**Kick-off memo: air bearing spindle for wafer dicing saws**

Saw builders need a motor spindle that turns a thin diamond blade through silicon wafers with its shaft floating on compressed air. Worn bearings and drifting cuts cost them wafers. We plan 1,500 a year, spares included.

**Cutting**
- 10,000 to 50,000 rpm, with at least 0.25 N·m at the blade.
- 80 N sideways at the blade without the bearings touching.
- The cut may move at most 5 µm along the axis as the spindle warms.
- Hub blades, 55.56 mm across with a 19.05 mm bore, changed with hand tools.

**Fit in the saw**
- It hangs under a slide by four M5 screws, 80 mm apart along the axis and 53 mm across.
- The saw's blade cover takes two M4 in the front face, 52 mm apart and 18 mm above the axis. The blade's clamping face lies 70.5 mm ahead of that face.
- Framed 150 mm wafers pass beneath. For 190 mm behind the blade, the blade must reach at least 1.5 mm lower than anything else.
- At most 75 mm wide, 400 mm long and 7.5 kg.

**Supplies**
- Dry air at 0.55 MPa, at most 70 l/min, in 8 mm tube. Some saws bring it from above, others from below and already filtered.
- Inhibited water, 2 l/min at 0.3 MPa and 17 to 20 °C, in 6 mm tube.
- A 200 V three-phase inverter, through a four-pin bayonet receptacle with four M3 on a 23 mm square.

**Other needs**
- The saw finds blade height by electrical contact with its table. It needs two separate terminals to the blade, insulated from the body, for a few milliamps.
- The nose works in deionised water and silicon slurry.
- Parts that wear or clog must be replaceable without opening the bearings.

We are a precision turning and grinding shop. Castings come from outside, we have no plastics moulding, and each spindle is assembled by hand.

# The design

## What the blade asks of the air

I size the spindle for 50,000 rpm, the brief's top speed, and for 0.29 N·m, or 1.5 kW, to leave margin over the torque it asks. Places below count forward from the joint between the bearing and motor housings.

The blade load acts at 214.5 mm. The bushes are centred at 5 and 106.5 mm. With 80 N at the blade, the front bush carries 80 × 209.5 / 101.5 = 165 N and the rear one 85 N. The front bush projects 28 × 69 = 1,932 mm², so its mean pressure is 0.085 MPa, 16% of the supply. That is a reasonable share for a pressurised film, and it works at standstill too.

## Where to put bearings and motor

| Choice | Taken | Alternative | Why the alternative loses |
|---|---|---|---|
| Thrust bearing | In the nose, about 60 mm behind the blade: 0.6 µm of shaft growth per K | At the motor joint, 212 mm behind | 2.1 µm per K; the 5 µm limit is spent in 2.4 K |
| Rear journal | Ahead of the motor, in the same housing as the front one | Behind the motor | The bores would sit in two castings; a joint with 0.04 mm of play can't align a 0.009 mm film |
| Rotor | Two-pole magnet | Induction cage | Each percent of slip puts 15 W into a shaft that cools only through air |

The rear bush has a 30 mm stub that reaches into the motor housing. It brings the bearing close to the magnet and also guides the motor housing.

## Getting the body under the blade

The blade's radius is 27.78 mm. The underside is flat, 26 mm below the axis, so the blade stands out by 1.78 mm. The top is 32 mm above the axis, which leaves room for air and water passages.

## Films without pockets

The journals are 28 mm, with films of 0.009 mm a side at the rear and 0.010 mm at the front. Each bush has four rows of twenty 0.15 mm feed holes, and a vented groove parts it into two bearings. At the front film, the gap round a hole's rim is π × 0.15 × 0.010 = 0.0047 mm², against 0.018 mm² for the hole. The film itself therefore throttles the air, and no pocket is needed that could make it hammer.

A 38 mm collar runs between two bronze pads. The spacer is 5 mm thick and the collar 4.976 mm, which leaves 0.012 mm a side. The screws clamp plates and spacer solid, so tightening doesn't set the film.

Spent air from the collar and most of the front bush leaves along the shaft and keeps slurry out without a rubbing seal.

## A magnet that stays on

The rotor is 23 mm across in a 24 mm stator bore. A titanium sleeve is pressed 0.05 mm tight over the 21 mm magnet. At rest that stretches it by at most 0.05 / 21 = 0.24%, or 270 MPa at 114 GPa, well below the yield of grade 5. At 50,000 rpm magnet and sleeve pull outward with about 6 MPa, against a grip I estimate at 18 MPa.

## One water path, two air inlets

Water runs forward and back through a vee of drillings beside the bushes, over the motor's jacket, and through a second vee on the other side. Cooling both sides keeps the housing straight. At 2 l/min, an estimated 300 W warms the water by 300 / (33 g/s × 4.19) = 2.2 K.

Air from above passes a filter disc under a round flange. A nipple in the underside opens downstream of the filter, for saws that supply filtered air.

## Touching the table with the blade

Two carbon brushes rub an 8 mm copper nut on the shaft's tail, where the surface runs at 21 m/s; on a journal it would be 73 m/s. An acetal cap insulates the brushes, and the air films insulate the shaft.

The nut wears too, so a spare must run true without balancing the rotor again. A thread alone can leave it 0.05 mm off centre, and its 5.4 g would then pull with 7.4 N at 50,000 rpm. A spigot with 0.01 mm of play in the shaft's tail keeps it within 0.005 mm, or 0.7 N; balance grade G0.4 allows the 1.19 kg rotor 2.5 N. The nut is also balanced on its own, which makes it dearer.

The blade sits on a separate titanium seat, drawn onto a 1:5 taper by an M4 screw. Flats hold the seat while the blade nut is turned.

## Pieces and processes

| Piece | Material | Process | What it asks of the shape |
|---|---|---|---|
| Bearing and motor housings | Stainless 304 | Investment cast, machined; bearing seats ground | Rounded corners, straight drillings, bores reached from the ends |
| Bushes, thrust pads | Bronze CuSn12 | Turned, drilled; bushes honed in place, pads lapped | Short fine holes behind wider drillings or a groove |
| Thrust plates, spacer, nose cover | Stainless 303 | Turned; rear plate milled; plates and spacer lapped | Flat, parallel joint faces |
| Coolant jacket | Stainless 303 | Turned, milled | Stepped diameters, so O-rings pass no cross holes |
| Shaft | Stainless 440C | Turned, hardened, ground | Centres and reliefs; short bore in the tail, ground true to the journals |
| Magnet sleeve, blade seat | Titanium grade 5 | Turned, ground | Lead-ins |
| Blade nut | Aluminium 7075-T6 | Turned, balanced | Thread and clamping face in one chucking |
| Contact nut | Copper | Turned, balanced | Thread relief; spigot and running surface in one chucking |
| Stator core | Electrical steel NO20 | Stamped, bonded | One outline throughout |
| Winding | Copper | Wound, impregnated | Room for end turns |
| End plate, connector block | Aluminium 6061-T6 | Milled, anodised | Round inside corners |
| Air flange | Aluminium 6061-T6 | Turned, anodised | Plain disc |
| Rear cap | Acetal | Turned, drilled | Thick walls round pressed holders; no mould |
| Brush holders and caps | Brass C360 | Turned; holders broached | Stock threads |

Bought: magnet, connector, brushes, filter and gasket, fittings and plug, tubes, O-rings, dowels, screws, washers and wiring parts.

## Order of assembly

1. Wash the parts, shrink both bushes into the housing, and hone them in line.
2. Bond the pads flush in their plates. Bond the magnet to the shaft, press on its sleeve and balance. Fit the contact nut, balanced on its own.
3. Fit the rear thrust plate, slide the shaft in from the front, then add spacer, front plate and nose cover.
4. Shrink the jacket onto the wound core and fit it in the motor housing. Lead the wires up to the connector well.
5. Slide the motor housing over the magnet and fit the end plate with four long M4 screws.
6. Solder and close the connector. Fit filter, fittings, rear cap and brushes, then blade seat and nut.

## Check against the brief

| Target | Verdict |
|---|---|
| 10,000–50,000 rpm, 0.25 N·m | To be tested; rated for 50,000 rpm and 0.29 N·m, of which I estimate that the films' drag leaves 0.265 at the blade |
| 80 N at the blade | To be tested; I estimate that 100 N uses 7.6 of the front film's 10 µm |
| 5 µm of drift | To be tested; about 0.6 µm per K of shaft warming, plus 85.5 × 0.0173 = 1.5 µm per K of housing warming, counted from the middle of the slide's screws; both temperature rises must be worked out before release |
| Hub blade, hand tools | Met: 19.04 mm seat for the 19.05 mm bore, spanner flats |
| Slide and blade cover | Met: M5 on 80 × 53; M4 52 apart; clamping face 70.5 mm ahead |
| Blade 1.5 mm lowest for 190 mm | Met with a new blade: 1.78 mm, of which wear may take 0.28 mm; whether 1.5 mm must also hold for blades worn further is still to be asked of the saw builders, and would need a higher underside; the lower inlet starts 227 mm behind |
| 75 mm, 400 mm, 7.5 kg | Met: 68 mm, 348 mm, 6.7 kg |
| Air at most 70 l/min | To be tested; estimated at 60 |
| Air from above or below | Met from above; for air from below an 8 mm plug must shut the upper fitting, and it isn't in the model yet |
| Water 2 l/min at 0.3 MPa | To be tested for pressure drop |
| Inverter receptacle | Met: four pins, M3 on 23 mm |
| Two insulated terminals | Met while the air is on and the shaft floats |
| Water and slurry | To be tested with air on |
| Service without opening bearings | Met for the filter, under its flange, and the brushes, under their caps; to be tested for the contact nut: it comes out at the rear, once brushes and rear cap are off, but a trial swap must show that the rotor stays in balance with a spare |

Weak spots I accept, save for the critical speed and the brushes' life, which stay open:

- **Soft tip.** The shaft narrows to 12 mm at a step 51.5 mm behind the load. Taken as 12 mm thick all the way, it bends under 80 N by about 80 × 51.5³ / (3 × 200,000 × 1,018) = 0.018 mm. With the films, I estimate only 2.2 to 2.4 N/µm at the blade. A thicker tip would be stiffer, but heavier ahead of the bearings and with a wider opening to the spray.
- **Critical speed.** I estimate 69,000 rpm, falling to 64,000 with films 0.001 mm too wide and air at 5 bar. A run-up must prove it, with a solid dummy of the blade's weight in its place. At 60,000 rpm the lower figure leaves only 7%, and a whirling shaft can shatter the blade. I therefore rate the spindle for 50,000 rpm, the brief's top speed, which leaves 28%; its instructions have the inverter's limit set there.
- **Lower inlet.** It hangs 17.6 mm below the underside. Larger wafer frames need a flush plug there.
- **Thin floor.** The motor housing is 1.6 mm thick under the jacket's rear end, and 2.1 mm just ahead of it. The water puts only 0.3 × 23.5 / 2.1 = 3.4 MPa of hoop stress into it.
- **Brushes.** They rub whenever the shaft turns, and their life is untested. A long run at 50,000 rpm must set their change interval before release.

design.py (build123d, millimetres) builds the pieces and their assembly, and ends with product, the parts list, where each made piece names the folder of its shop programs. Its other words: bodies: what moves as one, the first standing still; joins: how the copies of a body hold; joints: a tree, each at 0 in the pose drawn; after: joints that move first; followers: pushed along until they touch; springs: their two ends; order: each copy with the way it comes from, and how far; show: about six seconds of the product at work; stands: false if it is held, hung or bolted down; mounted: what a wall, door or bench holds; along: threaded on before the wire is fixed; part_of: the larger machine; in_place: wound, tied or threaded where it sits; yearly: how many are made in a year; spec: the ratings, loads, sizes and flows of such a product; harnesses: wires and cables with their ends, holds and runs, cut to length. Part 1 of 2:

FILE: design.py
"""Air bearing spindle of a wafer dicing saw: 1.5 kW, 50,000 rpm, air at 5.5 bar, water cooled."""
import math

from build123d import *

# Pieces on the spindle's axis are built along their own z, with y up; angles count from their x, the far side.

# Threads: pitch by major diameter
G18 = 9.73  # 1/8 pipe port, parallel, for taper fittings to ISO 7-1, which go in 7.4 at most
PITCH = {2.5: 0.45, 3: 0.5, 4: 0.7, 5: 0.8, 6: 1, 10: 1.5, G18: 0.907}
CORE = {2.5: 2.05, 3: 2.5, 4: 3.3, 5: 4.2, 6: 5, 10: 8.5, G18: 8.8}
CLEARANCE = {2.5: 2.9, 3: 3.4, 4: 4.5}
EDGE = 0.3  # broken edges
SLIP, PLAY = 0.04, 0.1  # play of ground seats, and of turned ones
SHRINK = 0.04  # interference of shrunk and pressed seats
FILMS = 0.009, 0.01  # air film each side of the rear journal, which opens as it warms, and of the front one; ground to suit the measured bore
THRUST_FILM = 0.012  # each side of the collar
GROOVE_W, GROOVE_DEPTH, LEAD_IN = 2.1, 1.2, 15  # for O-rings of cord 1.5 in a bore

# Body
BODY = 64
HALF = BODY / 2
UNDER = 26  # under the axis, so that wafer and film frame pass beneath; the blade reaches 27.78
BELLY_R, BELLY_Y = 36.5, HALF - UNDER  # the two lower corners are rounded about this height
BEARING_L, MOTOR_L, END_T = 142, 85, 17.5
TOP_L = 139  # the mounting face ends here; ahead of it the housing steps down to the top of the nose
MOUNT_X, MOUNT_Z, MOUNT_DEPTH = 26.5, (26.5, 106.5), 10  # four M5 that hang the spindle under the saw's slide
GUARD_X, GUARD_Y, GUARD_DEPTH = 26, 18, 8  # two M4 in the front face carry the saw's blade cover
FOOT_X, FOOT_Z, FOOT_DEPTH, FOOT_DRILL = 9, (9.5, 114), 5, 6.5  # four M6 in the pads of the underside
FOOT_PIN_D, FOOT_PIN_Z, FOOT_PIN_DEPTH = 3, 104, 5
RELIEF_Z, RELIEF = (28, 95.5), 0.4  # between the pads, and all along motor housing and end plate
TIE_X, TIE_Y, TIE_L, TIE_DEPTH, TIE_SINK = 27, (-6, 20), 100, 9.5, (7.5, 10.5)  # four M4 through end plate and motor housing

# Air passages
GALLERY_R, GALLERY_D, GALLERY_END = 24, 3.5, 130  # supply along the top
SUPPLY, REAR_VENT, FRONT_VENT, FRONT_FEED = 90, 0, 272, 298  # angles of the passages
FEED_Z, FEED_SINK_D, FEED_SINK = (34.5, 109), 6.2, 3.2  # cross drillings to the bushes, shut by M2.5 screws
FEED_THREAD, FEED_PLUG_L, WASHER_T = 4.5, 4, 0.5
DUCT_D, NOSE_DUCT_L = CORE[2.5], 16  # drillings in the nose, and from the gallery to it
REAR_VENT_R, REAR_VENT_D, FRONT_VENT_D = 23.5, 4, 3.5  # lead spent air from the bushes into the motor room and the nose
VENT_NOTCH, JACKET_NOTCH = 4, (5, 2)  # pass it on at the bearing housing's rear face and at the jacket's nose
VENT_POCKET, FEED_POCKET, AIR_POCKET_W = (25, 11), (16, 15.5), 3  # open the bore to these drillings: diameter and offset
JET_D, JET_L = 0.15, 0.8  # feed holes without pockets
GALLERY_RING, DUCT_RING = (3.5, 1), (2, 1)  # O-rings, bore and cord
GALLERY_SEAT, DUCT_SEAT = (5.6, 0.75), (4.2, 0.75)  # their recesses, diameter and depth

# Water passages. In each side of the bearing housing two drillings meet in a vee, above and below the bore, so that the
# housing stays straight as it warms. All the water goes through the near vee, round the motor's jacket, and through the far vee.
WATER_D, WATER_RING, WATER_SEAT = 4.5, (4.5, 1), (6.6, 0.75)
UPPER_LEG, LOWER_LEG, VEE_TIP, VEE_OVER = (16, 23.5), (18.75, -18.75), (26.5, 0, 133), 1
FLUSH_DEPTH, FLUSH_THREAD, FLUSH_PLUG_L = 11, 6.5, 5  # each vee ends in an M6 port, to be deburred and flushed, then plugged
POCKET_Z, POCKET_D, POCKET_R, POCKET_ANGLES = (-45.5, -39.5), 25, 15, (225, 315)  # open the lower legs to the jacket
WEEP_Z, WEEP_D = (-70, -31), 2  # what seeps past a jacket O-ring runs out below, before it reaches the winding

# Journal bushes. Each holds two bearings; the rear one has a stub that reaches into the motor housing, up to the motor.
JOURNAL_D, BUSH_SEAT, CHAMBER_D = 28, 38, 35  # the chamber between the two seats stays as cast
REAR_BUSH_L, FRONT_BUSH_Z = 40, (72, 141)
STUB_D, STUB_END_D, STUB_L, STUB_STEP, STUB_MOUTH = 40, 39, 30, 24.5, 0.5
STUB_GROOVES, STUB_RINGS = ((STUB_D, -3.5), (STUB_END_D, -28)), ((37, 1.5), (36, 1.5))  # bore and place; O-rings
RESERVOIR_D, RESERVOIR_Z = 36, (-25, -7)  # both air inlets open into this ring round the stub
STUB_ROWS, REAR_ROWS, FRONT_ROWS = (-23, -8), (9, FEED_Z[0]), (77, 102, 114, 136)  # rows of feed holes
RING_W, FEED_SLOT_W = 2, 4  # in the housing each row lies in a ring groove; a slot along the top joins these to the cross drilling
JETS, JET_LEAD_D = 20, 1.2
REAR_SPLIT, FRONT_SPLIT, SPLIT_D, SPLIT_W, SPLIT_VENT_D = 2.5, 108, 31, 3, 2.8  # a vented groove parts the two bearings
REAR_SEAT_L = REAR_BUSH_L + AIR_POCKET_W

# Nose
NOSE_D = 51
REAR_PLATE_T, SPACER_T, FRONT_PLATE_T, COVER_T = 7.5, 5, 6.5, 5.5
SPLASH_W, SPLASH_T = 68, 4  # square flange round the lower half of the rear thrust plate
STACK_R, STACK_HOLE, STACK_L, STACK_DEPTH = 22.5, 3.2, 25, 9.5
STACK_ANGLES, COVER_ANGLES = (30, 75, 135, 210, 260), (105, 330)  # five screws end under the cover, two pass through it
WINDOW_W, WINDOW_DEPTH, NOTCH_DEPTH, COVER_SCREW_L = 6.2, 3.7, 2.5, 30  # their heads lie in windows and in notches
DOWEL_D, DOWEL_L, DOWEL_ANGLES = 2, 10, (45, 225)  # one pair is fast in the housing, one in the spacer
DOWEL_HOLE, DOWEL_DEPTH = (2.02, 3), 7  # in the plates and in the housing
REAR_DUCT_Z, FRONT_DUCT_Z, COVER_DUCT_Z, PLUG_L, PLUG_THREAD = 2.8, 4.4, 3.2, 2.5, 3.2  # radial drillings; their M2.5 plugs are set in thread sealant
EXHAUST_D = 3
COLLAR_D, SPACER_BORE = 38, 39
PAD_D, PAD_BORE, PAD_T, GLUE_LINE = 40, 29, 2.5, 0.05
PAD_JET_R, PAD_JETS, PAD_GROOVE_W = 16.75, 36, 2
PAD_RECESS, PAD_DUCT_END = PAD_T + GLUE_LINE, PAD_JET_R - 0.5
SPIGOT_D, SPIGOT_L, COVER_RECESS = 32, 2, 4.4
SEAL_D, SEAL_BORE, SEAL_ROOM, COVER_BORE = 26, 26.5, 5.5, 14  # spent air blows out along the shaft
FRONT_DUCTS = ((FRONT_FEED, PAD_DUCT_END), (FRONT_VENT, PAD_BORE / 2 - 0.5))  # angle and inner end
SPACER_Z = BEARING_L + REAR_PLATE_T
FRONT_PLATE_Z = SPACER_Z + SPACER_T
COVER_Z = FRONT_PLATE_Z + FRONT_PLATE_T

# Motor; places count from the joint of the two housings
JACKET_FRONT, JACKET_REAR, JACKET_MOUTH, JACKET_EDGE = -STUB_L, 0.2 - MOTOR_L, 40, 0.8
CHANNEL_Z, CHANNEL_D, CHANNEL_END_R, DAM, DAM_ANGLE, DAM_RAMP = (-63, -39), 44.4, 16, 270, 24, 1.5
ENTRY_D, JACKET_D, JACKET_NOSE_D, ENTRY_Z, JACKET_STEP_Z = 48, 47, 46, -69.5, -70.5  # stepped, so that no O-ring is dragged over a cross hole
JACKET_BORES = ((ENTRY_D, MOTOR_L + ENTRY_Z), (JACKET_D, MOTOR_L + CHANNEL_Z[1]), (JACKET_NOSE_D, MOTOR_L + JACKET_FRONT))  # diameter and depth
JACKET_GROOVES, JACKET_RINGS = ((JACKET_D, -65.5), (JACKET_NOSE_D, -34.5)), ((44, 1.5), (43, 1.5))  # bore and place; O-rings
LOCK_ANGLE, LOCK_Z, LOCK_L = 0, -76, 8  # an M4 set screw keeps the dam at the bottom, and earths the jacket and the core that is shrunk into it
STATOR_D, STATOR_BORE, STATOR_L, STATOR_REAR = 42, 24, 40, -81
STATOR_FIT = STATOR_D + 0.05  # the core's upper size, for a shrink fit H7/r6 in the jacket
SLOTS, SLOT_R, TOOTH_W, SLOT_MOUTH, CONDUCTORS = 12, (12.7, 16.6), 2.4, 1.5, 20
END_TURN_R, END_TURN_L, END_RECESS = 19, 9.5, (41, 7)
MAGNET_D, MAGNET_BORE, MAGNET_FRONT = 21, 16, STATOR_REAR + STATOR_L
ROTOR_D, ROTOR_WALL, ROTOR_FIT, ROTOR_LEAD = 23, 2.5, MAGNET_D - 0.05, (0.25, 1.5)  # the end wall is drilled in balancing; drawn without those holes
ROTOR_L = ROTOR_WALL + STATOR_L

# Shaft; places count from the joint of the two housings
TIP_D, TAPER_Z, TIP_Z = 12, 192.5, 206.5
TAPER = 1 / 5
TAIL_D, TAIL_Z, TAIL_CONE = 8, -109, (-91, -85)
JOURNALS, NECK_D, RAMP, ROOT_R, STEP_Z = ((-STUB_L, 40.5), (71.5, 141.5)), 27.5, 1.5, 0.8, 163
COLLAR_NECK_D = 27  # behind the collar; its root radius ends inside the rear pad's bore
END_THREAD, CENTRE_OVER = 9.5, 1.2  # M5 in the tail, M4 in the tip, each with a 60 degree centre
RUNNING_D, COLLAR_Z = [JOURNAL_D - 2 * film for film in FILMS], (SPACER_Z + THRUST_FILM, FRONT_PLATE_Z - THRUST_FILM)
CONTACT_D, CONTACT_L, CONTACT_EDGE, STUD_L, STUD_NECK = 8, 9, 0.5, 9, (3.8, 4)  # the neck's diameter and end
CONTACT_SEAT, CONTACT_SPIGOT = (5.2, 3), (5.19, 2.5)  # diameter and length; centre the nut, so that a spare runs true
DRIVER_SLOT = (1, 1)  # width and depth

# Blade seat
SEAT_Z, SEAT_STEP, SEAT_COLLAR = 193, (15, 1.5), (19, 6.5)  # diameter and end of each step
SEAT_WAIST = (15, 17.5)
SEAT_FLATS, SEAT_FLATS_Z = 13, (12.5, 17)  # a spanner holds the seat here while screw and nut are tightened
SEAT_FLANGE, HUB_UNDERCUT = (28, 19.5), (18.5, 20.3)
HUB_D, HUB_END, HUB_LEAD = 19.05, 23.5, 0.9  # takes a hub blade 55.56 with a bore of 19.05; shorter than the hub, so that the nut clamps it
HUB_FIT = HUB_D - 0.01
NUT_THREAD, NUT_PITCH, SEAT_NECK, SEAT_L, SEAT_EDGE = 18, 1, (16.5, 25), 30, 0.7
SOCKET_DEPTH, SEAT_SINK, SEAT_SCREW_L = 14, 11.5, 12
JACK_DEPTH = 6  # an M10 screw in here bears on the slackened seat screw and draws the seat off its taper
NUT_D, NUT_T, NUT_FLATS = 26, 5.5, 22

# Connections; places count from the joint of the two housings
AIR_Z, FLANGE_D, FLANGE_T, FLANGE_SQUARE, FLANGE_SCREW_L = -19.5, 34.5, 7, 18.5, 12
FILTER_D, FILTER_T, FILTER_POCKET, PLENUM_D, PLENUM_T, DROP_D = 16, 2, 16.2, 13, 1, 5  # air passes the porous disc
GASKET_D, GASKET_T, GASKET_SEAT = 20, 2, (20.4, 1.6)  # lies on the disc's rim and on the housing, and seals both
NIPPLE_Z, NIPPLE_D, NIPPLE_T, NIPPLE_THREAD = -21.5, 14, 4, 5  # second air inlet, in the underside, for air that is filtered already
NIPPLE_TAIL, NIPPLE_BARB, NIPPLE_KEY = (6, 9), (6.8, 4), 4  # diameter and length; hexagon socket
BLANK_TUBE, BLANK_END = (8, 14, 6), 2  # a stub of tube with a welded end shuts it while it isn't used
WATER_Z, WATER_X, PORT_DEPTH, PORT_FLOOR = -41, 14, 7.6, 9
BLOCK_Z, BLOCK, BLOCK_H, BLOCK_R = -68.5, 32, 13, 3
BLOCK_BORE, BLOCK_RING, BLOCK_SEAT = 22, (23, 1.5), (26, 1.15)  # an O-ring in each face keeps spray off the terminals
REGISTER_D, REGISTER_EDGE = 19.3, 0.5  # centres the connector's rear, and leaves no gap that could trap a lead
SOCKET_SQUARE, SOCKET_FLANGE, SOCKET_T, SOCKET_SCREW_L = 23, 30, 2.5, 20
SHELL_D, SHELL_BORE, SHELL_H, SHELL_REAR = 20, 16.5, 13, (19, 4)
BLOCK_ROOM = BLOCK_H - SHELL_REAR[1]  # height of the leads' room in the block
BAYONET_ANGLES, BAYONET_W, BAYONET_DEPTH, BAYONET_L, BAYONET_TURN = (10, 130, 250), 3, 0.8, 6, 40  # the ramps are drawn level
PIN_SQUARE, PIN_D, PIN_L, PIN_TAIL = 5.5, 1.5, 15, 2.5
INSERT_RIB = (17.5, 1.5)  # holds the insert in its shell
M3_DEPTH = 6
END_BORE, OUTLET_THREAD = 18, 8.5
TUBE_OUT = 10
# Push-in fittings R1/8: tube, across flats, body height, collar diameter, collar height, bore
SMALL_FITTING = (6, 12, 15, 12, 2, 4)
LARGE_FITTING = (8, 14, 17, 14.5, 2.5, 6)
FITTING_THREAD, TUBE_STOP = 6.5, 2.5

# Wiring. The motor leads rise through a duct into a well under the connector, off centre, so that they enter along its wall
PHASE_AMPS, WIRE, WIRE_PITCH, SLEEVE_D = 7.6, "0.75 mm2 PTFE 600 V", 1.7, 4
LEAD_X, LEAD_W, LEAD_L, LEAD_TOP = -5, 6, 13, 29.5  # the duct: across, width, length from the rear face, roof above the axis
LEAD_Z = LEAD_L - MOTOR_L - LEAD_W / 2  # centre of the end of the jacket's slot, which lies under the duct
LEAD_RELIEF, LEAD_RELIEF_TOP = 2, 26  # a notch keeps the end plate off the leads
LEAD_EXIT_Z, LEAD_RISE = -84.5, 65  # where the leads leave the end turns, and how steeply
WELL_DEPTH, COIL_R, COIL_RISE = 5, (BLOCK_BORE - SLEEVE_D) / 2, 4  # the slack lies in one turn, which climbs over the earth screw
BED, BED_WAY, FORK_ANGLE = (7, -100), -15, 30  # radius and angle at which the sleeve is held, and its way; where the earth lead joins
SLEEVE_L, BRANCH_L, COIL_L = 20, 18, 39  # free lengths; they let the connector stand 45 off its seat
EARTH_PLACE, EARTH_WAY, EARTH_SCREW_L, STAR_T = (-72.5, 6), -60, 4, 0.4  # tapped through, behind the jacket's O-ring, where the bore is dry
TAG_D, TAG_HOLE, TAG_T, TAG_REACH, TAG_BARREL = 5.5, 3.2, 0.8, 9.7, (3.4, 4.8)  # crimp ring R1.25-3 to JIS C 2805
CUP_D, CUP_BORE, CUP_DEPTH, CUP_SLEEVE = 2.2, 1.4, 2, (2.8, 3.5)  # a pin's solder cup, and its heat-shrink sleeve as shrunk

# Rear cap and brushes
CAP_D, CAP_L, CAP_R = 48, 20, 1.5
CAP_BORE, CAP_DEPTH = 14, 17.5
CAP_CIRCLE, CAP_SINK_D, CAP_SINK, CAP_SCREW_L, CAP_THREAD = 37, 7.5, 6.5, 20, 7
BRUSH_Z, HOLDER_D, HOLDER_R = -114.5, 9, (5, 25.5)
BRUSH, CARBON_L, BRUSH_L, BRUSH_PLATE, BRUSH_PLATE_T = 3, 9, 16.8, 5, 0.5
GUIDE, GUIDE_MOUTH, BRUSH_THREAD, BRUSH_PITCH, BRUSH_CAP_L = 3.1, 4, 6, 0.75, 4.8
TERMINAL_R, TERMINAL_L = 14, 6  # an M2.5 screw into each holder takes a lead of the saw's height sensing circuit
KNURL = (2, 7)  # this band of the holder is knurled and bites into the plastic cap; drawn plain
BRUSH_CORE, HOLDER_THREAD, DOG_POINT, BRUSH_CAP_EDGE = 5.25, 4.3, (5, 1.5), 0.5
BRUSH_TOP = BRUSH_L + math.sqrt(CONTACT_D**2 - BRUSH**2) / 2  # radius of the brush's outer end
HOLDER_L = HOLDER_R[1] - HOLDER_R[0]
GUIDE_L = BRUSH_TOP - BRUSH_PLATE_T - HOLDER_R[0]
CAP_Z = -MOTOR_L - END_T - CAP_L

UP, DOWN = (Align.CENTER, Align.CENTER, Align.MIN), (Align.CENTER, Align.CENTER, Align.MAX)
TOP = Plane((0, HALF, 0), x_dir=(0, 0, 1), z_dir=(0, 1, 0))  # x along the spindle, y across
UNDERSIDE = Plane((0, -UNDER, 0), x_dir=(0, 0, 1), z_dir=(0, -1, 0))


def polar(r, angle, z=0):
    return r * math.cos(math.radians(angle)), r * math.sin(math.radians(angle)), z


def square(side, centre=0):
    return [(centre + a * side / 2, b * side / 2) for a, b in ((1, 1), (-1, 1), (-1, -1), (1, -1))]


def pair(x, *rest):
    """A place on the near side and its mirror image on the far side."""
    return [(-x, *rest), (x, *rest)]


def radial(r, angle, z):
    """A place on a round face, looking outward."""
    return Plane(polar(r, angle, z), x_dir=(0, 0, 1), z_dir=polar(1, angle)).location


def rear_face(z=0):
    return Plane((0, 0, z), x_dir=(1, 0, 0), z_dir=(0, 0, -1))


def sink(d, depth):
    Cylinder(d / 2, depth, align=DOWN, mode=Mode.SUBTRACT)


def funnel(wide, narrow, angle):
    """A lead-in at this angle to the axis."""
    Cone(narrow / 2, wide / 2, (wide - narrow) / 2 / math.tan(math.radians(angle)), align=DOWN, mode=Mode.SUBTRACT)


def stepped_bore(*steps):
    """Diameters and depths, with a lead-in for an O-ring at each step."""
    for d, depth in steps:
        sink(d, depth)
    for (wide, depth), (narrow, _) in zip(steps, steps[1:]):
        with Locations((0, 0, -depth)):
            funnel(wide, narrow, LEAD_IN)


def drilled(d, depth):
    """A hole that ends in the point of a 118 degree drill."""
    sink(d, depth)
    with Locations((0, 0, -depth)):
        Cone(0, d / 2, 0.3 * d, align=DOWN, mode=Mode.SUBTRACT)


def drill_depth(d, thread_depth):
    return thread_depth + 3 * PITCH[d]


def tapped(d, depth):
    sink(d, depth)
    sink(CORE[d], drill_depth(d, depth))


def band(z, width):
    return z - width / 2, z + width / 2


def groove(root, start, end):
    """The room of a groove round the axis."""
    with BuildSketch(Plane.XY.offset(start)) as ring:
        Circle(root)
        Circle(root / 2, mode=Mode.SUBTRACT)
    return extrude(ring.sketch, end - start, mode=Mode.PRIVATE)


def rims(piece, *ends):
    """The outer edges of a piece's first (0) and last (-1) faces along z."""
    return [edge for end in ends for edge in piece.faces().sort_by(Axis.Z)[end].outer_wire().edges()]


def end_edges(piece):
    """All edges of a piece's first and last faces along z."""
    return [edge for end in (0, -1) for edge in piece.edges().group_by(Axis.Z)[end]]


def taper_d(z):
    return TIP_D - (z - TAPER_Z) * TAPER


NOSE_SCREWS = [polar(STACK_R, a)[:2] for a in sorted(STACK_ANGLES + COVER_ANGLES)]
JET_ANGLES = [(k + 0.5) * 360 / JETS for k in range(JETS)]
AIR_POCKETS = [(*VENT_POCKET, REAR_VENT, REAR_BUSH_L + AIR_POCKET_W / 2), (*VENT_POCKET, FRONT_VENT, FRONT_SPLIT), (*FEED_POCKET, FRONT_FEED, FRONT_ROWS[-1])]
FRONT_VENT_L, FRONT_FEED_L = (BEARING_L - z + AIR_POCKET_W / 2 for *_, z in AIR_POCKETS[1:])
SPLASH_ANGLE = math.degrees(math.acos(NOSE_D / SPLASH_W))  # the flange's shoulders touch the ring here
JET_LEAD_L = (RESERVOIR_D - JOURNAL_D) / 2 - JET_L
CAP_ANGLES = (45, 135, 225, 315)
BRUSH_ANGLES = (90, 270)
MOUNT_HOLES = [(z, x) for z in MOUNT_Z for x in (-MOUNT_X, MOUNT_X)]
FOOT_HOLES = [(z, x) for z in FOOT_Z for x in (-FOOT_X, FOOT_X)]
TIE_HOLES = [place for y in TIE_Y for place in pair(TIE_X, y)]
DOWELS = [polar(STACK_R, a)[:2] for a in DOWEL_ANGLES]
WATER_PORTS = [(WATER_Z, -WATER_X), (WATER_Z, WATER_X)]
LEG_MOUTHS = pair(*UPPER_LEG) + pair(*LOWER_LEG)
FLUSH_PORTS = pair(*VEE_TIP[:2])
WATER_LEGS = [(Vector(mouth), Vector(tip)) for mouth, tip in zip(LEG_MOUTHS, 2 * pair(*VEE_TIP))]
FLANGE_SCREWS, SOCKET_SCREWS = square(FLANGE_SQUARE, AIR_Z), square(SOCKET_SQUARE, BLOCK_Z)


def body_section(under, stock=0):
    """A casting has stock on its four flats."""
    with BuildSketch() as section:
        with Locations((0, BELLY_Y)):
            Circle(BELLY_R)
            Rectangle(2 * BELLY_R, HALF, align=(Align.CENTER, Align.MIN))
        with Locations((0, HALF + stock)):
            Rectangle(BODY + 2 * stock, HALF + under + 2 * stock, align=(Align.CENTER, Align.MAX), mode=Mode.INTERSECT)
    return section.sketch


def body_edges(piece):
    """The edges round both ends and the top of a housing."""
    return list({*rims(piece, 0, -1), *piece.faces().sort_by(Axis.Y)[-1].edges()})


def lead_notch(z, top):
    """The section of the leads' way, open to the bore."""
    with BuildSketch(Plane.XY.offset(z)) as notch:
        SlotCenterPoint((LEAD_X, END_TURN_R), (LEAD_X, top - LEAD_W / 2), LEAD_W)
    return notch.sketch


def make_bearing_housing():
    with BuildPart() as housing:
        extrude(body_section(UNDER), BEARING_L)
        with Locations((0, NOSE_D / 2, TOP_L)):
            Box(BODY, HALF, BEARING_L, align=(Align.CENTER, Align.MIN, Align.MIN), mode=Mode.SUBTRACT)
        chamfer(body_edges(housing), EDGE)
        Hole(CHAMBER_D / 2)
        for face, depth in ((rear_face(), REAR_SEAT_L), (Plane.XY.offset(BEARING_L), BEARING_L - FRONT_BUSH_Z[0])):
            with Locations(face):
                sink(BUSH_SEAT, depth)
                funnel(BUSH_SEAT + 2 * EDGE, BUSH_SEAT, 45)
        for d, offset, angle, z in AIR_POCKETS:
            with Locations(polar(offset, angle, z)):
                Cylinder(d / 2, AIR_POCKET_W, mode=Mode.SUBTRACT)
        with Locations(polar(REAR_VENT_R, REAR_VENT)), Locations(rear_face()):
            sink(REAR_VENT_D, REAR_SEAT_L)
        with Locations(polar(REAR_VENT_R / 2, REAR_VENT)):
            Box(REAR_VENT_R, REAR_VENT_D, VENT_NOTCH, align=UP, mode=Mode.SUBTRACT)
        with Locations((0, 0, BEARING_L)):
            for angle, depth in ((SUPPLY, NOSE_DUCT_L), (FRONT_FEED, FRONT_FEED_L)):
                with Locations(polar(STACK_R, angle)):
                    sink(*DUCT_SEAT)
                    sink(DUCT_D, depth)
            with Locations(polar(STACK_R, FRONT_VENT)):
                sink(FRONT_VENT_D, FRONT_VENT_L)
            with Locations(NOSE_SCREWS):
                tapped(3, STACK_DEPTH)
            with Locations(DOWELS):
                sink(DOWEL_D, DOWEL_DEPTH)
            with Locations(pair(GUARD_X, GUARD_Y)):
                tapped(4, GUARD_DEPTH)
            with Locations(FLUSH_PORTS):
                sink(6, FLUSH_THREAD)
                sink(CORE[6], FLUSH_DEPTH)
        with Locations(polar(GALLERY_R, SUPPLY)), Locations(rear_face()):
            drilled(GALLERY_D, GALLERY_END)
        with Locations(TIE_HOLES), Locations(rear_face()):
            tapped(4, TIE_DEPTH)
        for mouth, tip in WATER_LEGS:
            with Locations(Plane(mouth, z_dir=mouth - tip).offset(VEE_OVER)):
                drilled(WATER_D, (tip - mouth).length + 2 * VEE_OVER)
        with Locations(TOP):
            with Locations(MOUNT_HOLES):
                tapped(5, MOUNT_DEPTH)
            with Locations([(z, 0) for z in FEED_Z]):
                sink(FEED_SINK_D, FEED_SINK)
                sink(2.5, FEED_SINK + FEED_THREAD)
                sink(CORE[2.5], HALF)
        with Locations(UNDERSIDE):
            with Locations((sum(RELIEF_Z) / 2, 0)):
                Box(RELIEF_Z[1] - RELIEF_Z[0], BODY, RELIEF, align=DOWN, mode=Mode.SUBTRACT)
            with Locations(FOOT_HOLES):
                sink(6, FOOT_DEPTH)
                sink(CORE[6], FOOT_DRILL)
            with Locations((FOOT_PIN_Z, FOOT_X)):
                sink(FOOT_PIN_D, FOOT_PIN_DEPTH)
    return housing.part


def make_motor_housing():
    with BuildPart() as housing:
        extrude(body_section(UNDER - RELIEF), MOTOR_L, dir=(0, 0, -1))
        chamfer(body_edges(housing), EDGE)
        stepped_bore((STUB_D, STUB_STEP), (STUB_END_D, MOTOR_L))
        funnel(STUB_D + 2 * STUB_MOUTH, STUB_D, 30)
        with Locations(rear_face(-MOTOR_L)):
            stepped_bore(*JACKET_BORES)
        with Locations([polar(POCKET_R, a, POCKET_Z[1]) for a in POCKET_ANGLES]):
            sink(POCKET_D, POCKET_Z[1] - POCKET_Z[0])
        with Locations(TIE_HOLES):
            sink(CLEARANCE[4], MOTOR_L)
        with Locations(polar(GALLERY_R, SUPPLY)):
            sink(*GALLERY_SEAT)
            sink(GALLERY_D, -AIR_Z)
        with Locations(polar(REAR_VENT_R, REAR_VENT)):
            sink(REAR_VENT_D, JACKET_NOTCH[1] - JACKET_FRONT)
        with Locations(pair(*UPPER_LEG)):
            sink(WATER_D, -WATER_Z)
        with Locations(pair(*LOWER_LEG)):
            sink(WATER_D, -sum(POCKET_Z) / 2)
        with Locations(LEG_MOUTHS):
            sink(*WATER_SEAT)
        with Locations(radial(HALF, LOCK_ANGLE, LOCK_Z)):
            sink(4, HALF)
        extrude(lead_notch(-MOTOR_L, LEAD_TOP), LEAD_L, mode=Mode.SUBTRACT)
        with Locations(TOP):
            with Locations((AIR_Z, 0)):
                sink(*GASKET_SEAT)
                sink(FILTER_POCKET, GASKET_SEAT[1] + FILTER_T)
                sink(PLENUM_D, GASKET_SEAT[1] + FILTER_T + PLENUM_T)
                sink(DROP_D, HALF)
            with Locations(WATER_PORTS):
                sink(G18, PORT_DEPTH)
                sink(CORE[G18], PORT_FLOOR)
            with Locations(FLANGE_SCREWS + SOCKET_SCREWS):
                tapped(3, M3_DEPTH)
            with Locations((BLOCK_Z, 0)):
                sink(BLOCK_BORE, WELL_DEPTH)
                funnel(BLOCK_BORE + 2 * EDGE, BLOCK_BORE, 45)
            with Locations(EARTH_PLACE):
                sink(3, HALF)
        with Locations(UNDERSIDE.offset(-RELIEF)):
            with Locations((NIPPLE_Z, 0)):
                sink(G18, UNDER)
            with Locations([(z, 0) for z in WEEP_Z]):
                sink(WEEP_D, UNDER)
    return housing.part


def make_end_plate():
    with BuildPart() as plate:
        extrude(body_section(UNDER - RELIEF), END_T)
        chamfer(rims(plate, 0, -1), EDGE)
        Hole(END_BORE / 2)
        with Locations((0, 0, END_T)):
            sink(*END_RECESS)
        extrude(lead_notch(END_T, LEAD_RELIEF_TOP), -LEAD_RELIEF, mode=Mode.SUBTRACT)
        with Locations(TIE_HOLES), Locations(rear_face()):
            CounterBoreHole(CLEARANCE[4] / 2, TIE_SINK[0] / 2, TIE_SINK[1])
        with Locations(rear_face()), Locations([polar(CAP_CIRCLE / 2, a) for a in CAP_ANGLES]):
            tapped(3, CAP_THREAD)
        with Locations(TOP), Locations((END_T / 2, 0)):
            sink(G18, OUTLET_THREAD)
            sink(CORE[G18], HALF)
    return plate.part


def journal_bush(blank, rings, split, vent, more_rows=()):
    """Bores a bush, and gives it its air ways."""
    with BuildPart() as bush:
        add(blank)
        with Locations((0, 0, split)):
            Hole(JOURNAL_D / 2)
            Cylinder(SPLIT_D / 2, SPLIT_W, mode=Mode.SUBTRACT)
        chamfer(end_edges(bush), EDGE)
        add([groove(RESERVOIR_D, *band(z, RING_W)) for z in rings], mode=Mode.SUBTRACT)
        with BuildSketch(TOP):
            SlotCenterPoint(((rings[0] + rings[-1]) / 2, 0), (rings[-1] - RING_W / 2, 0), FEED_SLOT_W)
        extrude(amount=RESERVOIR_D / 2 - HALF, mode=Mode.SUBTRACT)
        with Locations(radial(HALF, vent, split)):
            sink(SPLIT_VENT_D, HALF)
        with Locations([radial(RESERVOIR_D / 2, a, z) for z in more_rows + rings for a in JET_ANGLES]):
            drilled(JET_LEAD_D, JET_LEAD_L)
            sink(JET_D, JET_LEAD_L + 2 * JET_L)
    return bush.part


def make_front_bush():
    with BuildPart() as blank:
        with Locations((0, 0, FRONT_BUSH_Z[0])):
            Cylinder((BUSH_SEAT + SHRINK) / 2, FRONT_BUSH_Z[1] - FRONT_BUSH_Z[0], align=UP)
    return journal_bush(blank.part, FRONT_ROWS, FRONT_SPLIT, FRONT_VENT)


def make_rear_bush():
    """The stub's shoulder lies on z = 0, against the rear face of the bearing housing."""
    with BuildPart() as blank:
        Cylinder((BUSH_SEAT + SHRINK) / 2, REAR_BUSH_L, align=UP)
        Cylinder((STUB_D - SLIP) / 2, -RESERVOIR_Z[1], align=DOWN)
        Cylinder((STUB_END_D - PLAY) / 2, STUB_L, align=DOWN)
        add(groove(RESERVOIR_D, *RESERVOIR_Z), mode=Mode.SUBTRACT)
        add([groove(bore - 2 * GROOVE_DEPTH, *band(z, GROOVE_W)) for bore, z in STUB_GROOVES], mode=Mode.SUBTRACT)
    return journal_bush(blank.part, REAR_ROWS, REAR_SPLIT, REAR_VENT, STUB_ROWS)


def make_thrust_pad():
    """Its bearing face lies on z = 0; the ring groove behind it is the reservoir."""
    with BuildPart() as pad:
        Cylinder((PAD_D - PLAY) / 2, PAD_T, align=UP)
        Hole(PAD_BORE / 2)
        with BuildSketch(Plane.XY.offset(JET_L)):
            Circle(PAD_JET_R + PAD_GROOVE_W / 2)
            Circle(PAD_JET_R - PAD_GROOVE_W / 2, mode=Mode.SUBTRACT)
        extrude(amount=PAD_T, mode=Mode.SUBTRACT)
        with PolarLocations(PAD_JET_R, PAD_JETS):
            Hole(JET_D / 2)
    return pad.part


def make_rear_thrust_plate():
    with BuildPart() as plate:
        Cylinder(NOSE_D / 2, REAR_PLATE_T, align=UP)
        with BuildSketch():
            side = [(SPLASH_W / 2, -UNDER), (SPLASH_W / 2, 0), polar(NOSE_D / 2, SPLASH_ANGLE)[:2]]
            Polygon(*side, *[(-x, y) for x, y in side[::-1]], align=None)
        extrude(amount=SPLASH_T)
        Hole(PAD_BORE / 2)
        with Locations(NOSE_SCREWS):
            Hole(STACK_HOLE / 2)
        with Locations(DOWELS):
            Hole(DOWEL_HOLE[0] / 2)
        with Locations(polar(STACK_R, FRONT_FEED)):
            Hole(DUCT_D / 2)
        with Locations(polar(STACK_R, FRONT_VENT)):
            Hole(EXHAUST_D / 2)
        with Locations(Location(polar(STACK_R / 2, FRONT_VENT), FRONT_VENT)):  # vents the corner between journal and thrust pad
            Box(STACK_R, EXHAUST_D, EXHAUST_D, align=UP, mode=Mode.SUBTRACT)
        with Locations(polar(STACK_R, SUPPLY, REAR_DUCT_Z)):
            sink(DUCT_D, REAR_DUCT_Z)
        with Locations((0, 0, REAR_PLATE_T)):
            sink(PAD_D, PAD_RECESS)
            with Locations(polar(PAD_JET_R, SUPPLY)):
                sink(DUCT_D, REAR_PLATE_T - REAR_DUCT_Z)
        with Locations(radial(NOSE_D / 2, SUPPLY, REAR_DUCT_Z)):
            sink(2.5, PLUG_THREAD)
            drilled(DUCT_D, NOSE_D / 2 - PAD_DUCT_END)
    return plate.part


def make_spacer_ring():
    with BuildPart() as ring:
        Cylinder(NOSE_D / 2, SPACER_T, align=UP)
        Hole(SPACER_BORE / 2)
        with Locations(NOSE_SCREWS):
            Hole(STACK_HOLE / 2)
        with Locations(DOWELS):
            Hole(DOWEL_D / 2)
        with BuildSketch():
            for angle in (SUPPLY, FRONT_VENT):  # the collar's room vents forward through these notches
                SlotCenterPoint(polar(STACK_R - EXHAUST_D, angle)[:2], polar(STACK_R, angle)[:2], EXHAUST_D)
        extrude(amount=SPACER_T, mode=Mode.SUBTRACT)
        with Locations(polar(STACK_R, FRONT_FEED)):
            Hole(DUCT_D / 2)
            with Locations(rear_face(), Plane.XY.offset(SPACER_T)):
                sink(*DUCT_SEAT)
    return ring.part


def make_front_thrust_plate():
    with BuildPart() as plate:
        Cylinder(NOSE_D / 2, FRONT_PLATE_T, align=UP)
        Cylinder((SPIGOT_D - PLAY) / 2, FRONT_PLATE_T + SPIGOT_L, align=UP)
        chamfer(rims(plate, -1), EDGE)
        Hole(SEAL_BORE / 2)
        with Locations(rear_face()):
            sink(PAD_D, PAD_RECESS)
            sink(PAD_BORE, SEAL_ROOM)
        with Locations(NOSE_SCREWS):
            Hole(STACK_HOLE / 2)
        with Locations(polar(STACK_R, SUPPLY)):
            Hole(DUCT_D / 2)
        with Locations(DOWELS), Locations(rear_face()):
            sink(*DOWEL_HOLE)
        with Locations([polar(r, a, FRONT_DUCT_Z) for r, a in ((STACK_R, FRONT_FEED), (PAD_JET_R, FRONT_FEED), (STACK_R, FRONT_VENT))]):
            sink(DUCT_D, FRONT_DUCT_Z)
        for angle, reach in FRONT_DUCTS:
            with Locations(radial(NOSE_D / 2, angle, FRONT_DUCT_Z)):
                sink(2.5, PLUG_THREAD)
                drilled(DUCT_D, NOSE_D / 2 - reach)
    return plate.part


def make_nose_cover():
    with BuildPart() as cover:
        Cylinder(NOSE_D / 2, COVER_T, align=UP)
        chamfer(rims(cover, -1), EDGE)
        Hole(COVER_BORE / 2)
        with Locations(rear_face()):
            sink(SPIGOT_D, COVER_RECESS)
        for angles, start, depth in ((STACK_ANGLES, 0, WINDOW_DEPTH), (COVER_ANGLES, COVER_T - NOTCH_DEPTH, NOTCH_DEPTH)):
            with BuildSketch(Plane.XY.offset(start)):
                for angle in angles:
                    SlotCenterPoint(polar(NOSE_D / 2, angle)[:2], polar(STACK_R, angle)[:2], WINDOW_W)
            extrude(amount=depth, mode=Mode.SUBTRACT)
        with Locations([polar(STACK_R, a) for a in COVER_ANGLES]):
            Hole(STACK_HOLE / 2)
        with Locations(polar(STACK_R, SUPPLY, COVER_DUCT_Z)):  # spent air from the collar's room
            sink(DUCT_D, COVER_DUCT_Z)
        with Locations(radial(NOSE_D / 2, SUPPLY, COVER_DUCT_Z)):
            sink(2.5, PLUG_THREAD)
            sink(DUCT_D, (NOSE_D - SPIGOT_D) / 2 + 1)
    return cover.part


def make_shaft():
    steps = [(TAIL_D, TAIL_Z, TAIL_CONE[0]), (MAGNET_BORE - SLIP, TAIL_CONE[1], MAGNET_FRONT), (ROTOR_D, MAGNET_FRONT, JOURNALS[0][0] - RAMP),
             (RUNNING_D[0], *JOURNALS[0]), (NECK_D, JOURNALS[0][1] + RAMP, JOURNALS[1][0] - RAMP),
             (RUNNING_D[1], *JOURNALS[1]), (COLLAR_NECK_D, JOURNALS[1][1] + RAMP, COLLAR_Z[0]), (COLLAR_D, *COLLAR_Z),
             (SEAL_D, COLLAR_Z[1], STEP_Z), (TIP_D, STEP_Z, TAPER_Z), (taper_d(TIP_Z), TIP_Z)]
    roots = [(COLLAR_NECK_D / 2, COLLAR_Z[0]), (SEAL_D / 2, COLLAR_Z[1]), (TIP_D / 2, STEP_Z)]
    with BuildPart() as shaft:
        with BuildSketch(Plane.XZ) as section:
            Polygon((0, TAIL_Z), *[(d / 2, z) for d, *ends in steps for z in ends], (0, TIP_Z), align=None)
            fillet([section.vertices().sort_by_distance(root)[0] for root in roots], ROOT_R)
        revolve(axis=Axis.Z)
        for face, d in ((rear_face(TAIL_Z), 5), (Plane.XY.offset(TIP_Z), 4)):
            with Locations(face):
                tapped(d, END_THREAD)
                CounterSinkHole(CORE[d] / 2, (d + CENTRE_OVER) / 2, END_THREAD, 60)
        with Locations(rear_face(TAIL_Z)):
            sink(*CONTACT_SEAT)
    return shaft.part


def make_magnet():
    with BuildPart() as magnet:
        Cylinder(MAGNET_D / 2, STATOR_L, align=UP)
        Hole(MAGNET_BORE / 2)
        chamfer(end_edges(magnet), EDGE)
    return magnet.part


def make_magnet_sleeve():
    with BuildPart() as sleeve:
        Cylinder(ROTOR_D / 2, ROTOR_L, align=UP)
        Hole(MAGNET_BORE / 2)
        with Locations((0, 0, ROTOR_L)):
            sink(ROTOR_FIT, STATOR_L)
            Cone(ROTOR_FIT / 2, ROTOR_FIT / 2 + ROTOR_LEAD[0], ROTOR_LEAD[1], align=DOWN, mode=Mode.SUBTRACT)
    return sleeve.part


def make_contact_nut():
    """Its shoulder lies on z = 0, the M5 stud points to +z."""
    with BuildPart() as nut:
        Cylinder(CONTACT_D / 2, CONTACT_L, align=DOWN)
        Cylinder(CONTACT_SPIGOT[0] / 2, CONTACT_SPIGOT[1], align=UP)
        Cylinder(STUD_NECK[0] / 2, STUD_NECK[1], align=UP)
        with Locations((0, 0, STUD_L)):
            Cylinder(5 / 2, STUD_L - STUD_NECK[1], align=DOWN)
        chamfer(rims(nut, 0, -1), CONTACT_EDGE)
        with Locations((0, 0, -CONTACT_L)):
            Box(CONTACT_D + 1, *DRIVER_SLOT, align=UP, mode=Mode.SUBTRACT)
    return nut.part


def make_blade_seat():
    with BuildPart() as seat:
        start = 0
        for d, end in (SEAT_STEP, SEAT_COLLAR, SEAT_WAIST, SEAT_FLANGE, HUB_UNDERCUT, (HUB_FIT, HUB_END - HUB_LEAD), SEAT_NECK, (NUT_THREAD, SEAT_L)):
            with Locations((0, 0, start)):
                Cylinder(d / 2, end - start, align=UP)
            start = end
        with Locations((0, 0, HUB_END)):
            Cone(HUB_FIT / 2, NUT_THREAD / 2, HUB_LEAD, align=DOWN)  # lifts the hub from the thread onto its seat
        chamfer(rims(seat, -1), SEAT_EDGE)
        with Locations((0, 0, SEAT_FLATS_Z[0])), GridLocations(SEAT_FLATS + 4, 0, 2, 1):
            Box(4, SEAT_WAIST[0], SEAT_FLATS_Z[1] - SEAT_FLATS_Z[0], align=UP, mode=Mode.SUBTRACT)
        Cone(taper_d(SEAT_Z) / 2, taper_d(SEAT_Z + SOCKET_DEPTH) / 2, SOCKET_DEPTH, align=UP, mode=Mode.SUBTRACT)
        with Locations((0, 0, SEAT_L)):
            CounterBoreHole(CLEARANCE[4] / 2, CORE[10] / 2, SEAT_SINK)
            sink(10, JACK_DEPTH)
    return seat.part


def make_blade_nut():
    with BuildPart() as nut:
        Cylinder(NUT_D / 2, NUT_T, align=UP)
        chamfer(rims(nut, 0, -1), EDGE)
        Hole(NUT_THREAD / 2)
        with Locations((0, 0, NUT_T / 2)), GridLocations(0, NUT_FLATS + 4, 1, 2):
            Box(NUT_D, 4, NUT_T, align=UP, mode=Mode.SUBTRACT)  # spanner flats
    return nut.part


def make_coolant_jacket():
    """Water goes over the top from pocket to pocket: a dam stands at the bottom. The nose's chamfer and the rear step gather seepage."""
    steps = [(ENTRY_D, JACKET_REAR, JACKET_STEP_Z), (JACKET_D, JACKET_STEP_Z, CHANNEL_Z[1] - DAM_RAMP), (JACKET_NOSE_D, CHANNEL_Z[1], JACKET_FRONT)]
    with BuildPart() as jacket:
        with BuildSketch(Plane.XZ):
            Polygon((0, JACKET_REAR), *[((d - PLAY) / 2, z) for d, *ends in steps for z in ends], (0, JACKET_FRONT), align=None)
        revolve(axis=Axis.Z)
        chamfer(rims(jacket, 0), EDGE)
        chamfer(rims(jacket, -1), JACKET_EDGE)
        Hole(JACKET_MOUTH / 2)
        with Locations(rear_face(JACKET_REAR)):
            sink(STATOR_D, MAGNET_FRONT - JACKET_REAR)
            funnel(STATOR_D + 2 * EDGE, STATOR_D, LEAD_IN)
        add([groove(bore - 2 * GROOVE_DEPTH, *band(z, GROOVE_W)) for bore, z in JACKET_GROOVES], mode=Mode.SUBTRACT)
        with BuildSketch(Plane.XY.offset(CHANNEL_Z[0])):
            with Locations([polar(CHANNEL_D / 2 + CHANNEL_END_R, DAM + side * DAM_ANGLE) for side in (-1, 1)]):
                Circle(CHANNEL_END_R)
            Polygon((0, 0), *[polar(BODY, DAM + a)[:2] for a in (DAM_ANGLE, 90, 180, 270, -DAM_ANGLE)], align=None)
            Circle(CHANNEL_D / 2, mode=Mode.SUBTRACT)
        extrude(amount=CHANNEL_Z[1] - CHANNEL_Z[0], mode=Mode.SUBTRACT)
        with BuildSketch(TOP):
            SlotCenterPoint((JACKET_REAR, LEAD_X), (LEAD_Z, LEAD_X), LEAD_W)  # the leads rise here, over the core
        extrude(amount=-HALF, mode=Mode.SUBTRACT)
        with Locations(polar(REAR_VENT_R, REAR_VENT, JACKET_FRONT)):
            Box(REAR_VENT_R, *JACKET_NOTCH, align=DOWN, mode=Mode.SUBTRACT)
    return jacket.part


def slot_section():
    with BuildSketch() as slots:
        Circle(SLOT_R[1])
        Circle(SLOT_R[0], mode=Mode.SUBTRACT)
        with PolarLocations(sum(SLOT_R) / 2, SLOTS):
            Rectangle(10, TOOTH_W, mode=Mode.SUBTRACT)
    return slots.sketch


def make_stator_core(outside=STATOR_FIT):
    with BuildPart() as core:
        with BuildSketch():
            Circle(outside / 2)
            Circle(STATOR_BORE / 2, mode=Mode.SUBTRACT)
            add(slot_section(), mode=Mode.SUBTRACT)
            with PolarLocations(SLOT_R[0], SLOTS, start_angle=180 / SLOTS):
                Rectangle(4, SLOT_MOUTH, mode=Mode.SUBTRACT)
        extrude(amount=STATOR_L)
    return core.part


def make_winding():
    """Three phases in star, two poles: bundles in the slots and the end turns."""
    with BuildPart() as winding:
        with BuildSketch(Plane.XY.offset(-END_TURN_L), Plane.XY.offset(STATOR_L)):
            Circle(END_TURN_R)
            Circle(SLOT_R[0], mode=Mode.SUBTRACT)
        extrude(amount=END_TURN_L)
        fillet(end_edges(winding), 2)
        extrude(slot_section(), STATOR_L, dir=(0, 0, 1))
    return winding.part


def make_air_flange():
    with BuildPart() as flange:
        Cylinder(FLANGE_D / 2, FLANGE_T, align=UP)
        chamfer(rims(flange, -1), 2 * EDGE)
        Hole(G18 / 2)
        with Locations(square(FLANGE_SQUARE)):
            Hole(CLEARANCE[3] / 2)
    return flange.part


def make_connector_block():
    with BuildPart() as block:
        with BuildSketch():
            RectangleRounded(BLOCK, BLOCK, BLOCK_R)
        extrude(amount=BLOCK_H)
        chamfer(rims(block, -1), EDGE)
        Hole(REGISTER_D / 2)
        with Locations(rear_face()):
            sink(BLOCK_BORE, BLOCK_ROOM)
        with Locations(rear_face(), Plane.XY.offset(BLOCK_H)):
            sink(*BLOCK_SEAT)
        with Locations((0, 0, BLOCK_H - BLOCK_SEAT[1])):
            funnel(REGISTER_D + 2 * REGISTER_EDGE, REGISTER_D, 45)
        with Locations(square(SOCKET_SQUARE)):
            Hole(CLEARANCE[3] / 2)
    return block.part


def make_rear_cap():
    with BuildPart() as cap:
        Cylinder(CAP_D / 2, CAP_L, align=UP)
        fillet(rims(cap, 0), CAP_R)
        with Locations((0, 0, CAP_L)):
            sink(CAP_BORE, CAP_DEPTH)
        with Locations(rear_face()):
            with Locations([polar(CAP_CIRCLE / 2, a) for a in CAP_ANGLES]):
                CounterBoreHole(CLEARANCE[3] / 2, CAP_SINK_D / 2, CAP_SINK)
            with Locations([polar(TERMINAL_R, a) for a in BRUSH_ANGLES]):
                sink(CLEARANCE[2.5], BRUSH_Z - CAP_Z)
        with Locations([radial(CAP_D / 2, a, BRUSH_Z - CAP_Z) for a in BRUSH_ANGLES]):
            sink(HOLDER_D, CAP_D / 2)
    return cap.part

def make_brush_holder():
    with BuildPart() as holder:
        Cylinder(HOLDER_D / 2 + SHRINK, HOLDER_L, align=UP)
        chamfer(rims(holder, 0, -1), EDGE)
        Box(GUIDE, GUIDE, HOLDER_L, align=UP, mode=Mode.SUBTRACT)
        with Locations((0, 0, HOLDER_L)):
            sink(BRUSH_THREAD, HOLDER_THREAD)
            sink(BRUSH_CORE, HOLDER_L - GUIDE_L)
        with Locations((0, 0, GUIDE_L)):
            funnel(GUIDE_MOUTH, GUIDE - 1, 45)
        with Locations(radial(HOLDER_D, 180, TERMINAL_R - HOLDER_R[0])):
            sink(2.5, HOLDER_D)
    return holder.part


def make_brush_cap():
    with BuildPart() as cap:
        Cylinder(DOG_POINT[0] / 2, DOG_POINT[1], align=UP)
        with Locations((0, 0, BRUSH_CAP_L)):
            Cylinder(BRUSH_THREAD / 2, BRUSH_CAP_L - DOG_POINT[1], align=DOWN)
            chamfer(rims(cap, -1), BRUSH_CAP_EDGE)
            Box(BRUSH_THREAD + 1, *DRIVER_SLOT, align=DOWN, mode=Mode.SUBTRACT)
    return cap.part


# Bought parts

def make_cap_screw(d, length):
    head, key = {2.5: (4.5, 2), 3: (5.5, 2.5), 4: (7, 3)}[d]
    with BuildPart() as screw:
        Cylinder(head / 2, d, align=UP)
        Cylinder(d / 2, length, align=DOWN)
        chamfer(rims(screw, 0, -1), d / 10)
        with BuildSketch(Plane.XY.offset(d)):
            RegularPolygon(key / 2, 6, major_radius=False)
        extrude(amount=-0.55 * d, mode=Mode.SUBTRACT)
    return screw.part


def make_set_screw(d, length):
    with BuildPart() as screw:
        Cylinder(d / 2, length, align=DOWN)
        chamfer(rims(screw, 0), d / 10)
        with BuildSketch():
            RegularPolygon(d / 4, 6, major_radius=False)
        extrude(amount=-0.4 * d, mode=Mode.SUBTRACT)
    return screw.part


def make_o_ring(bore, cord):
    with BuildPart() as ring:
        Torus((bore + cord) / 2, cord / 2)
    return ring.part


def make_round(d, length, bore=0):
    """Dowel, washer, gasket, filter disc or tube."""
    with BuildPart() as piece:
        Cylinder(d / 2, length, align=UP)
        if bore:
            Hole(bore / 2)
    return piece.part


def make_fitting_body(tube, flats, height, collar_d, collar_h, bore):
    with BuildPart() as body:
        Cylinder(flats / 2 - 0.1, height, align=UP)
        Cylinder(G18 / 2, FITTING_THREAD, align=DOWN)
        chamfer(rims(body, 0, -1), 0.5)
        with BuildSketch():
            RegularPolygon(flats / 2, 6, major_radius=False)
        extrude(amount=4)
        Hole(bore / 2)
        with Locations((0, 0, height)):
            sink(tube, height - TUBE_STOP)
            sink(tube + 2, 4.5)
            with Locations((0, 0, -3.5)):
                sink(tube + 3, 1)  # holds the collar's bead
    return body.part


def make_fitting_collar(tube, flats, height, collar_d, collar_h, bore):
    with BuildPart() as collar:
        with Locations((0, 0, height + collar_h)):
            Cylinder(collar_d / 2, collar_h - 0.8, align=DOWN)
            Cylinder(tube / 2 + 1, collar_h + 4.5, align=DOWN)
        with Locations((0, 0, height - 3.5)):
            Cylinder(tube / 2 + 1.5, 1, align=DOWN)
        chamfer(rims(collar, -1), 0.5)
        Hole(tube / 2)
    return collar.part


def make_tube(tube, flats, height, collar_d, collar_h, bore):
    return make_round(tube, height + collar_h + TUBE_OUT - TUBE_STOP, bore)


def make_hose_nipple():
    with BuildPart() as nipple:
        Cylinder(NIPPLE_D / 2, NIPPLE_T, align=UP)
        Cylinder(G18 / 2, NIPPLE_THREAD, align=DOWN)
        chamfer(rims(nipple, 0, -1), 0.5)
        with Locations((0, 0, NIPPLE_T + NIPPLE_TAIL[1])):
            Cylinder(NIPPLE_TAIL[0] / 2, NIPPLE_TAIL[1], align=DOWN)
            Cone(NIPPLE_BARB[0] / 2, NIPPLE_TAIL[0] / 2, NIPPLE_BARB[1], align=DOWN)
        with BuildSketch():
            RegularPolygon(NIPPLE_KEY / 2, 6, major_radius=False)
        extrude(amount=NIPPLE_T + NIPPLE_TAIL[1], both=True, mode=Mode.SUBTRACT)
    return nipple.part


def make_blanking_tube():
    d, length, bore = BLANK_TUBE
    with BuildPart() as tube:
        Cylinder(d / 2, length, align=UP)
        fillet(rims(tube, -1), BLANK_END)
        Cylinder(bore / 2, length - BLANK_END, align=UP, mode=Mode.SUBTRACT)
    return tube.part


def make_connector_shell():
    with BuildPart() as shell:
        with BuildSketch():
            RectangleRounded(SOCKET_FLANGE, SOCKET_FLANGE, BLOCK_R)
        extrude(amount=SOCKET_T)
        Cylinder(SHELL_D / 2, SHELL_H, align=UP)
        Cylinder(SHELL_REAR[0] / 2, SHELL_REAR[1], align=DOWN)
        chamfer(rims(shell, -1), EDGE)
        Hole(SHELL_BORE / 2)
        sink(*INSERT_RIB)
        with Locations((0, SHELL_BORE / 2, SOCKET_T)):
            Box(1.5, 1.5, SHELL_H - SOCKET_T - 1, align=UP)  # key for the plug
        for angle in BAYONET_ANGLES:  # tracks for the plug's three studs
            with BuildSketch(Plane.XZ.rotated((0, 0, angle))), Locations((SHELL_D / 2, SHELL_H - BAYONET_L)):
                Rectangle(2 * BAYONET_DEPTH, BAYONET_W)
            revolve(axis=Axis.Z, revolution_arc=BAYONET_TURN, mode=Mode.SUBTRACT)
            with Locations(radial(SHELL_D / 2, angle, SHELL_H)):
                Box(2 * BAYONET_L + BAYONET_W, BAYONET_W, 2 * BAYONET_DEPTH, mode=Mode.SUBTRACT)
        with Locations(square(SOCKET_SQUARE)):
            Hole(CLEARANCE[3] / 2)
    return shell.part


def make_connector_insert():
    with BuildPart() as insert:
        Cylinder(SHELL_BORE / 2, SHELL_REAR[1] + SOCKET_T, align=UP)
        with Locations((0, 0, SHELL_REAR[1])):
            Cylinder(INSERT_RIB[0] / 2, INSERT_RIB[1], align=DOWN)
        with Locations(square(PIN_SQUARE)):
            Hole(PIN_D / 2)
    return insert.part


def make_connector_pin():
    with BuildPart() as pin:
        Cylinder(PIN_D / 2, PIN_L, align=UP)
        fillet(rims(pin, -1), 0.6)
        Cylinder(CUP_D / 2, PIN_TAIL, align=UP)
        with Locations(rear_face()):
            sink(CUP_BORE, CUP_DEPTH)
    return pin.part


def make_earth_tag():
    """The ring lies on z = 0, the crimp barrel points to +x."""
    d, length = TAG_BARREL
    with BuildPart() as tag:
        with BuildSketch():
            Circle(TAG_D / 2)
            Rectangle(TAG_REACH - length, d, align=(Align.MIN, Align.CENTER))
            Circle(TAG_HOLE / 2, mode=Mode.SUBTRACT)
        extrude(amount=TAG_T)
        with BuildSketch(Plane.YZ.offset(TAG_REACH)), Locations((0, d / 2)):
            Circle(d / 2)
            Circle(d / 2 - TAG_T, mode=Mode.SUBTRACT)
        extrude(amount=-length)
    return tag.part


def make_brush_plate():
    """The brush's outer end lies on z = 0, the carbon points to -z."""
    with BuildPart() as plate:
        Cylinder(BRUSH_PLATE / 2, BRUSH_PLATE_T, align=DOWN)
    return plate.part
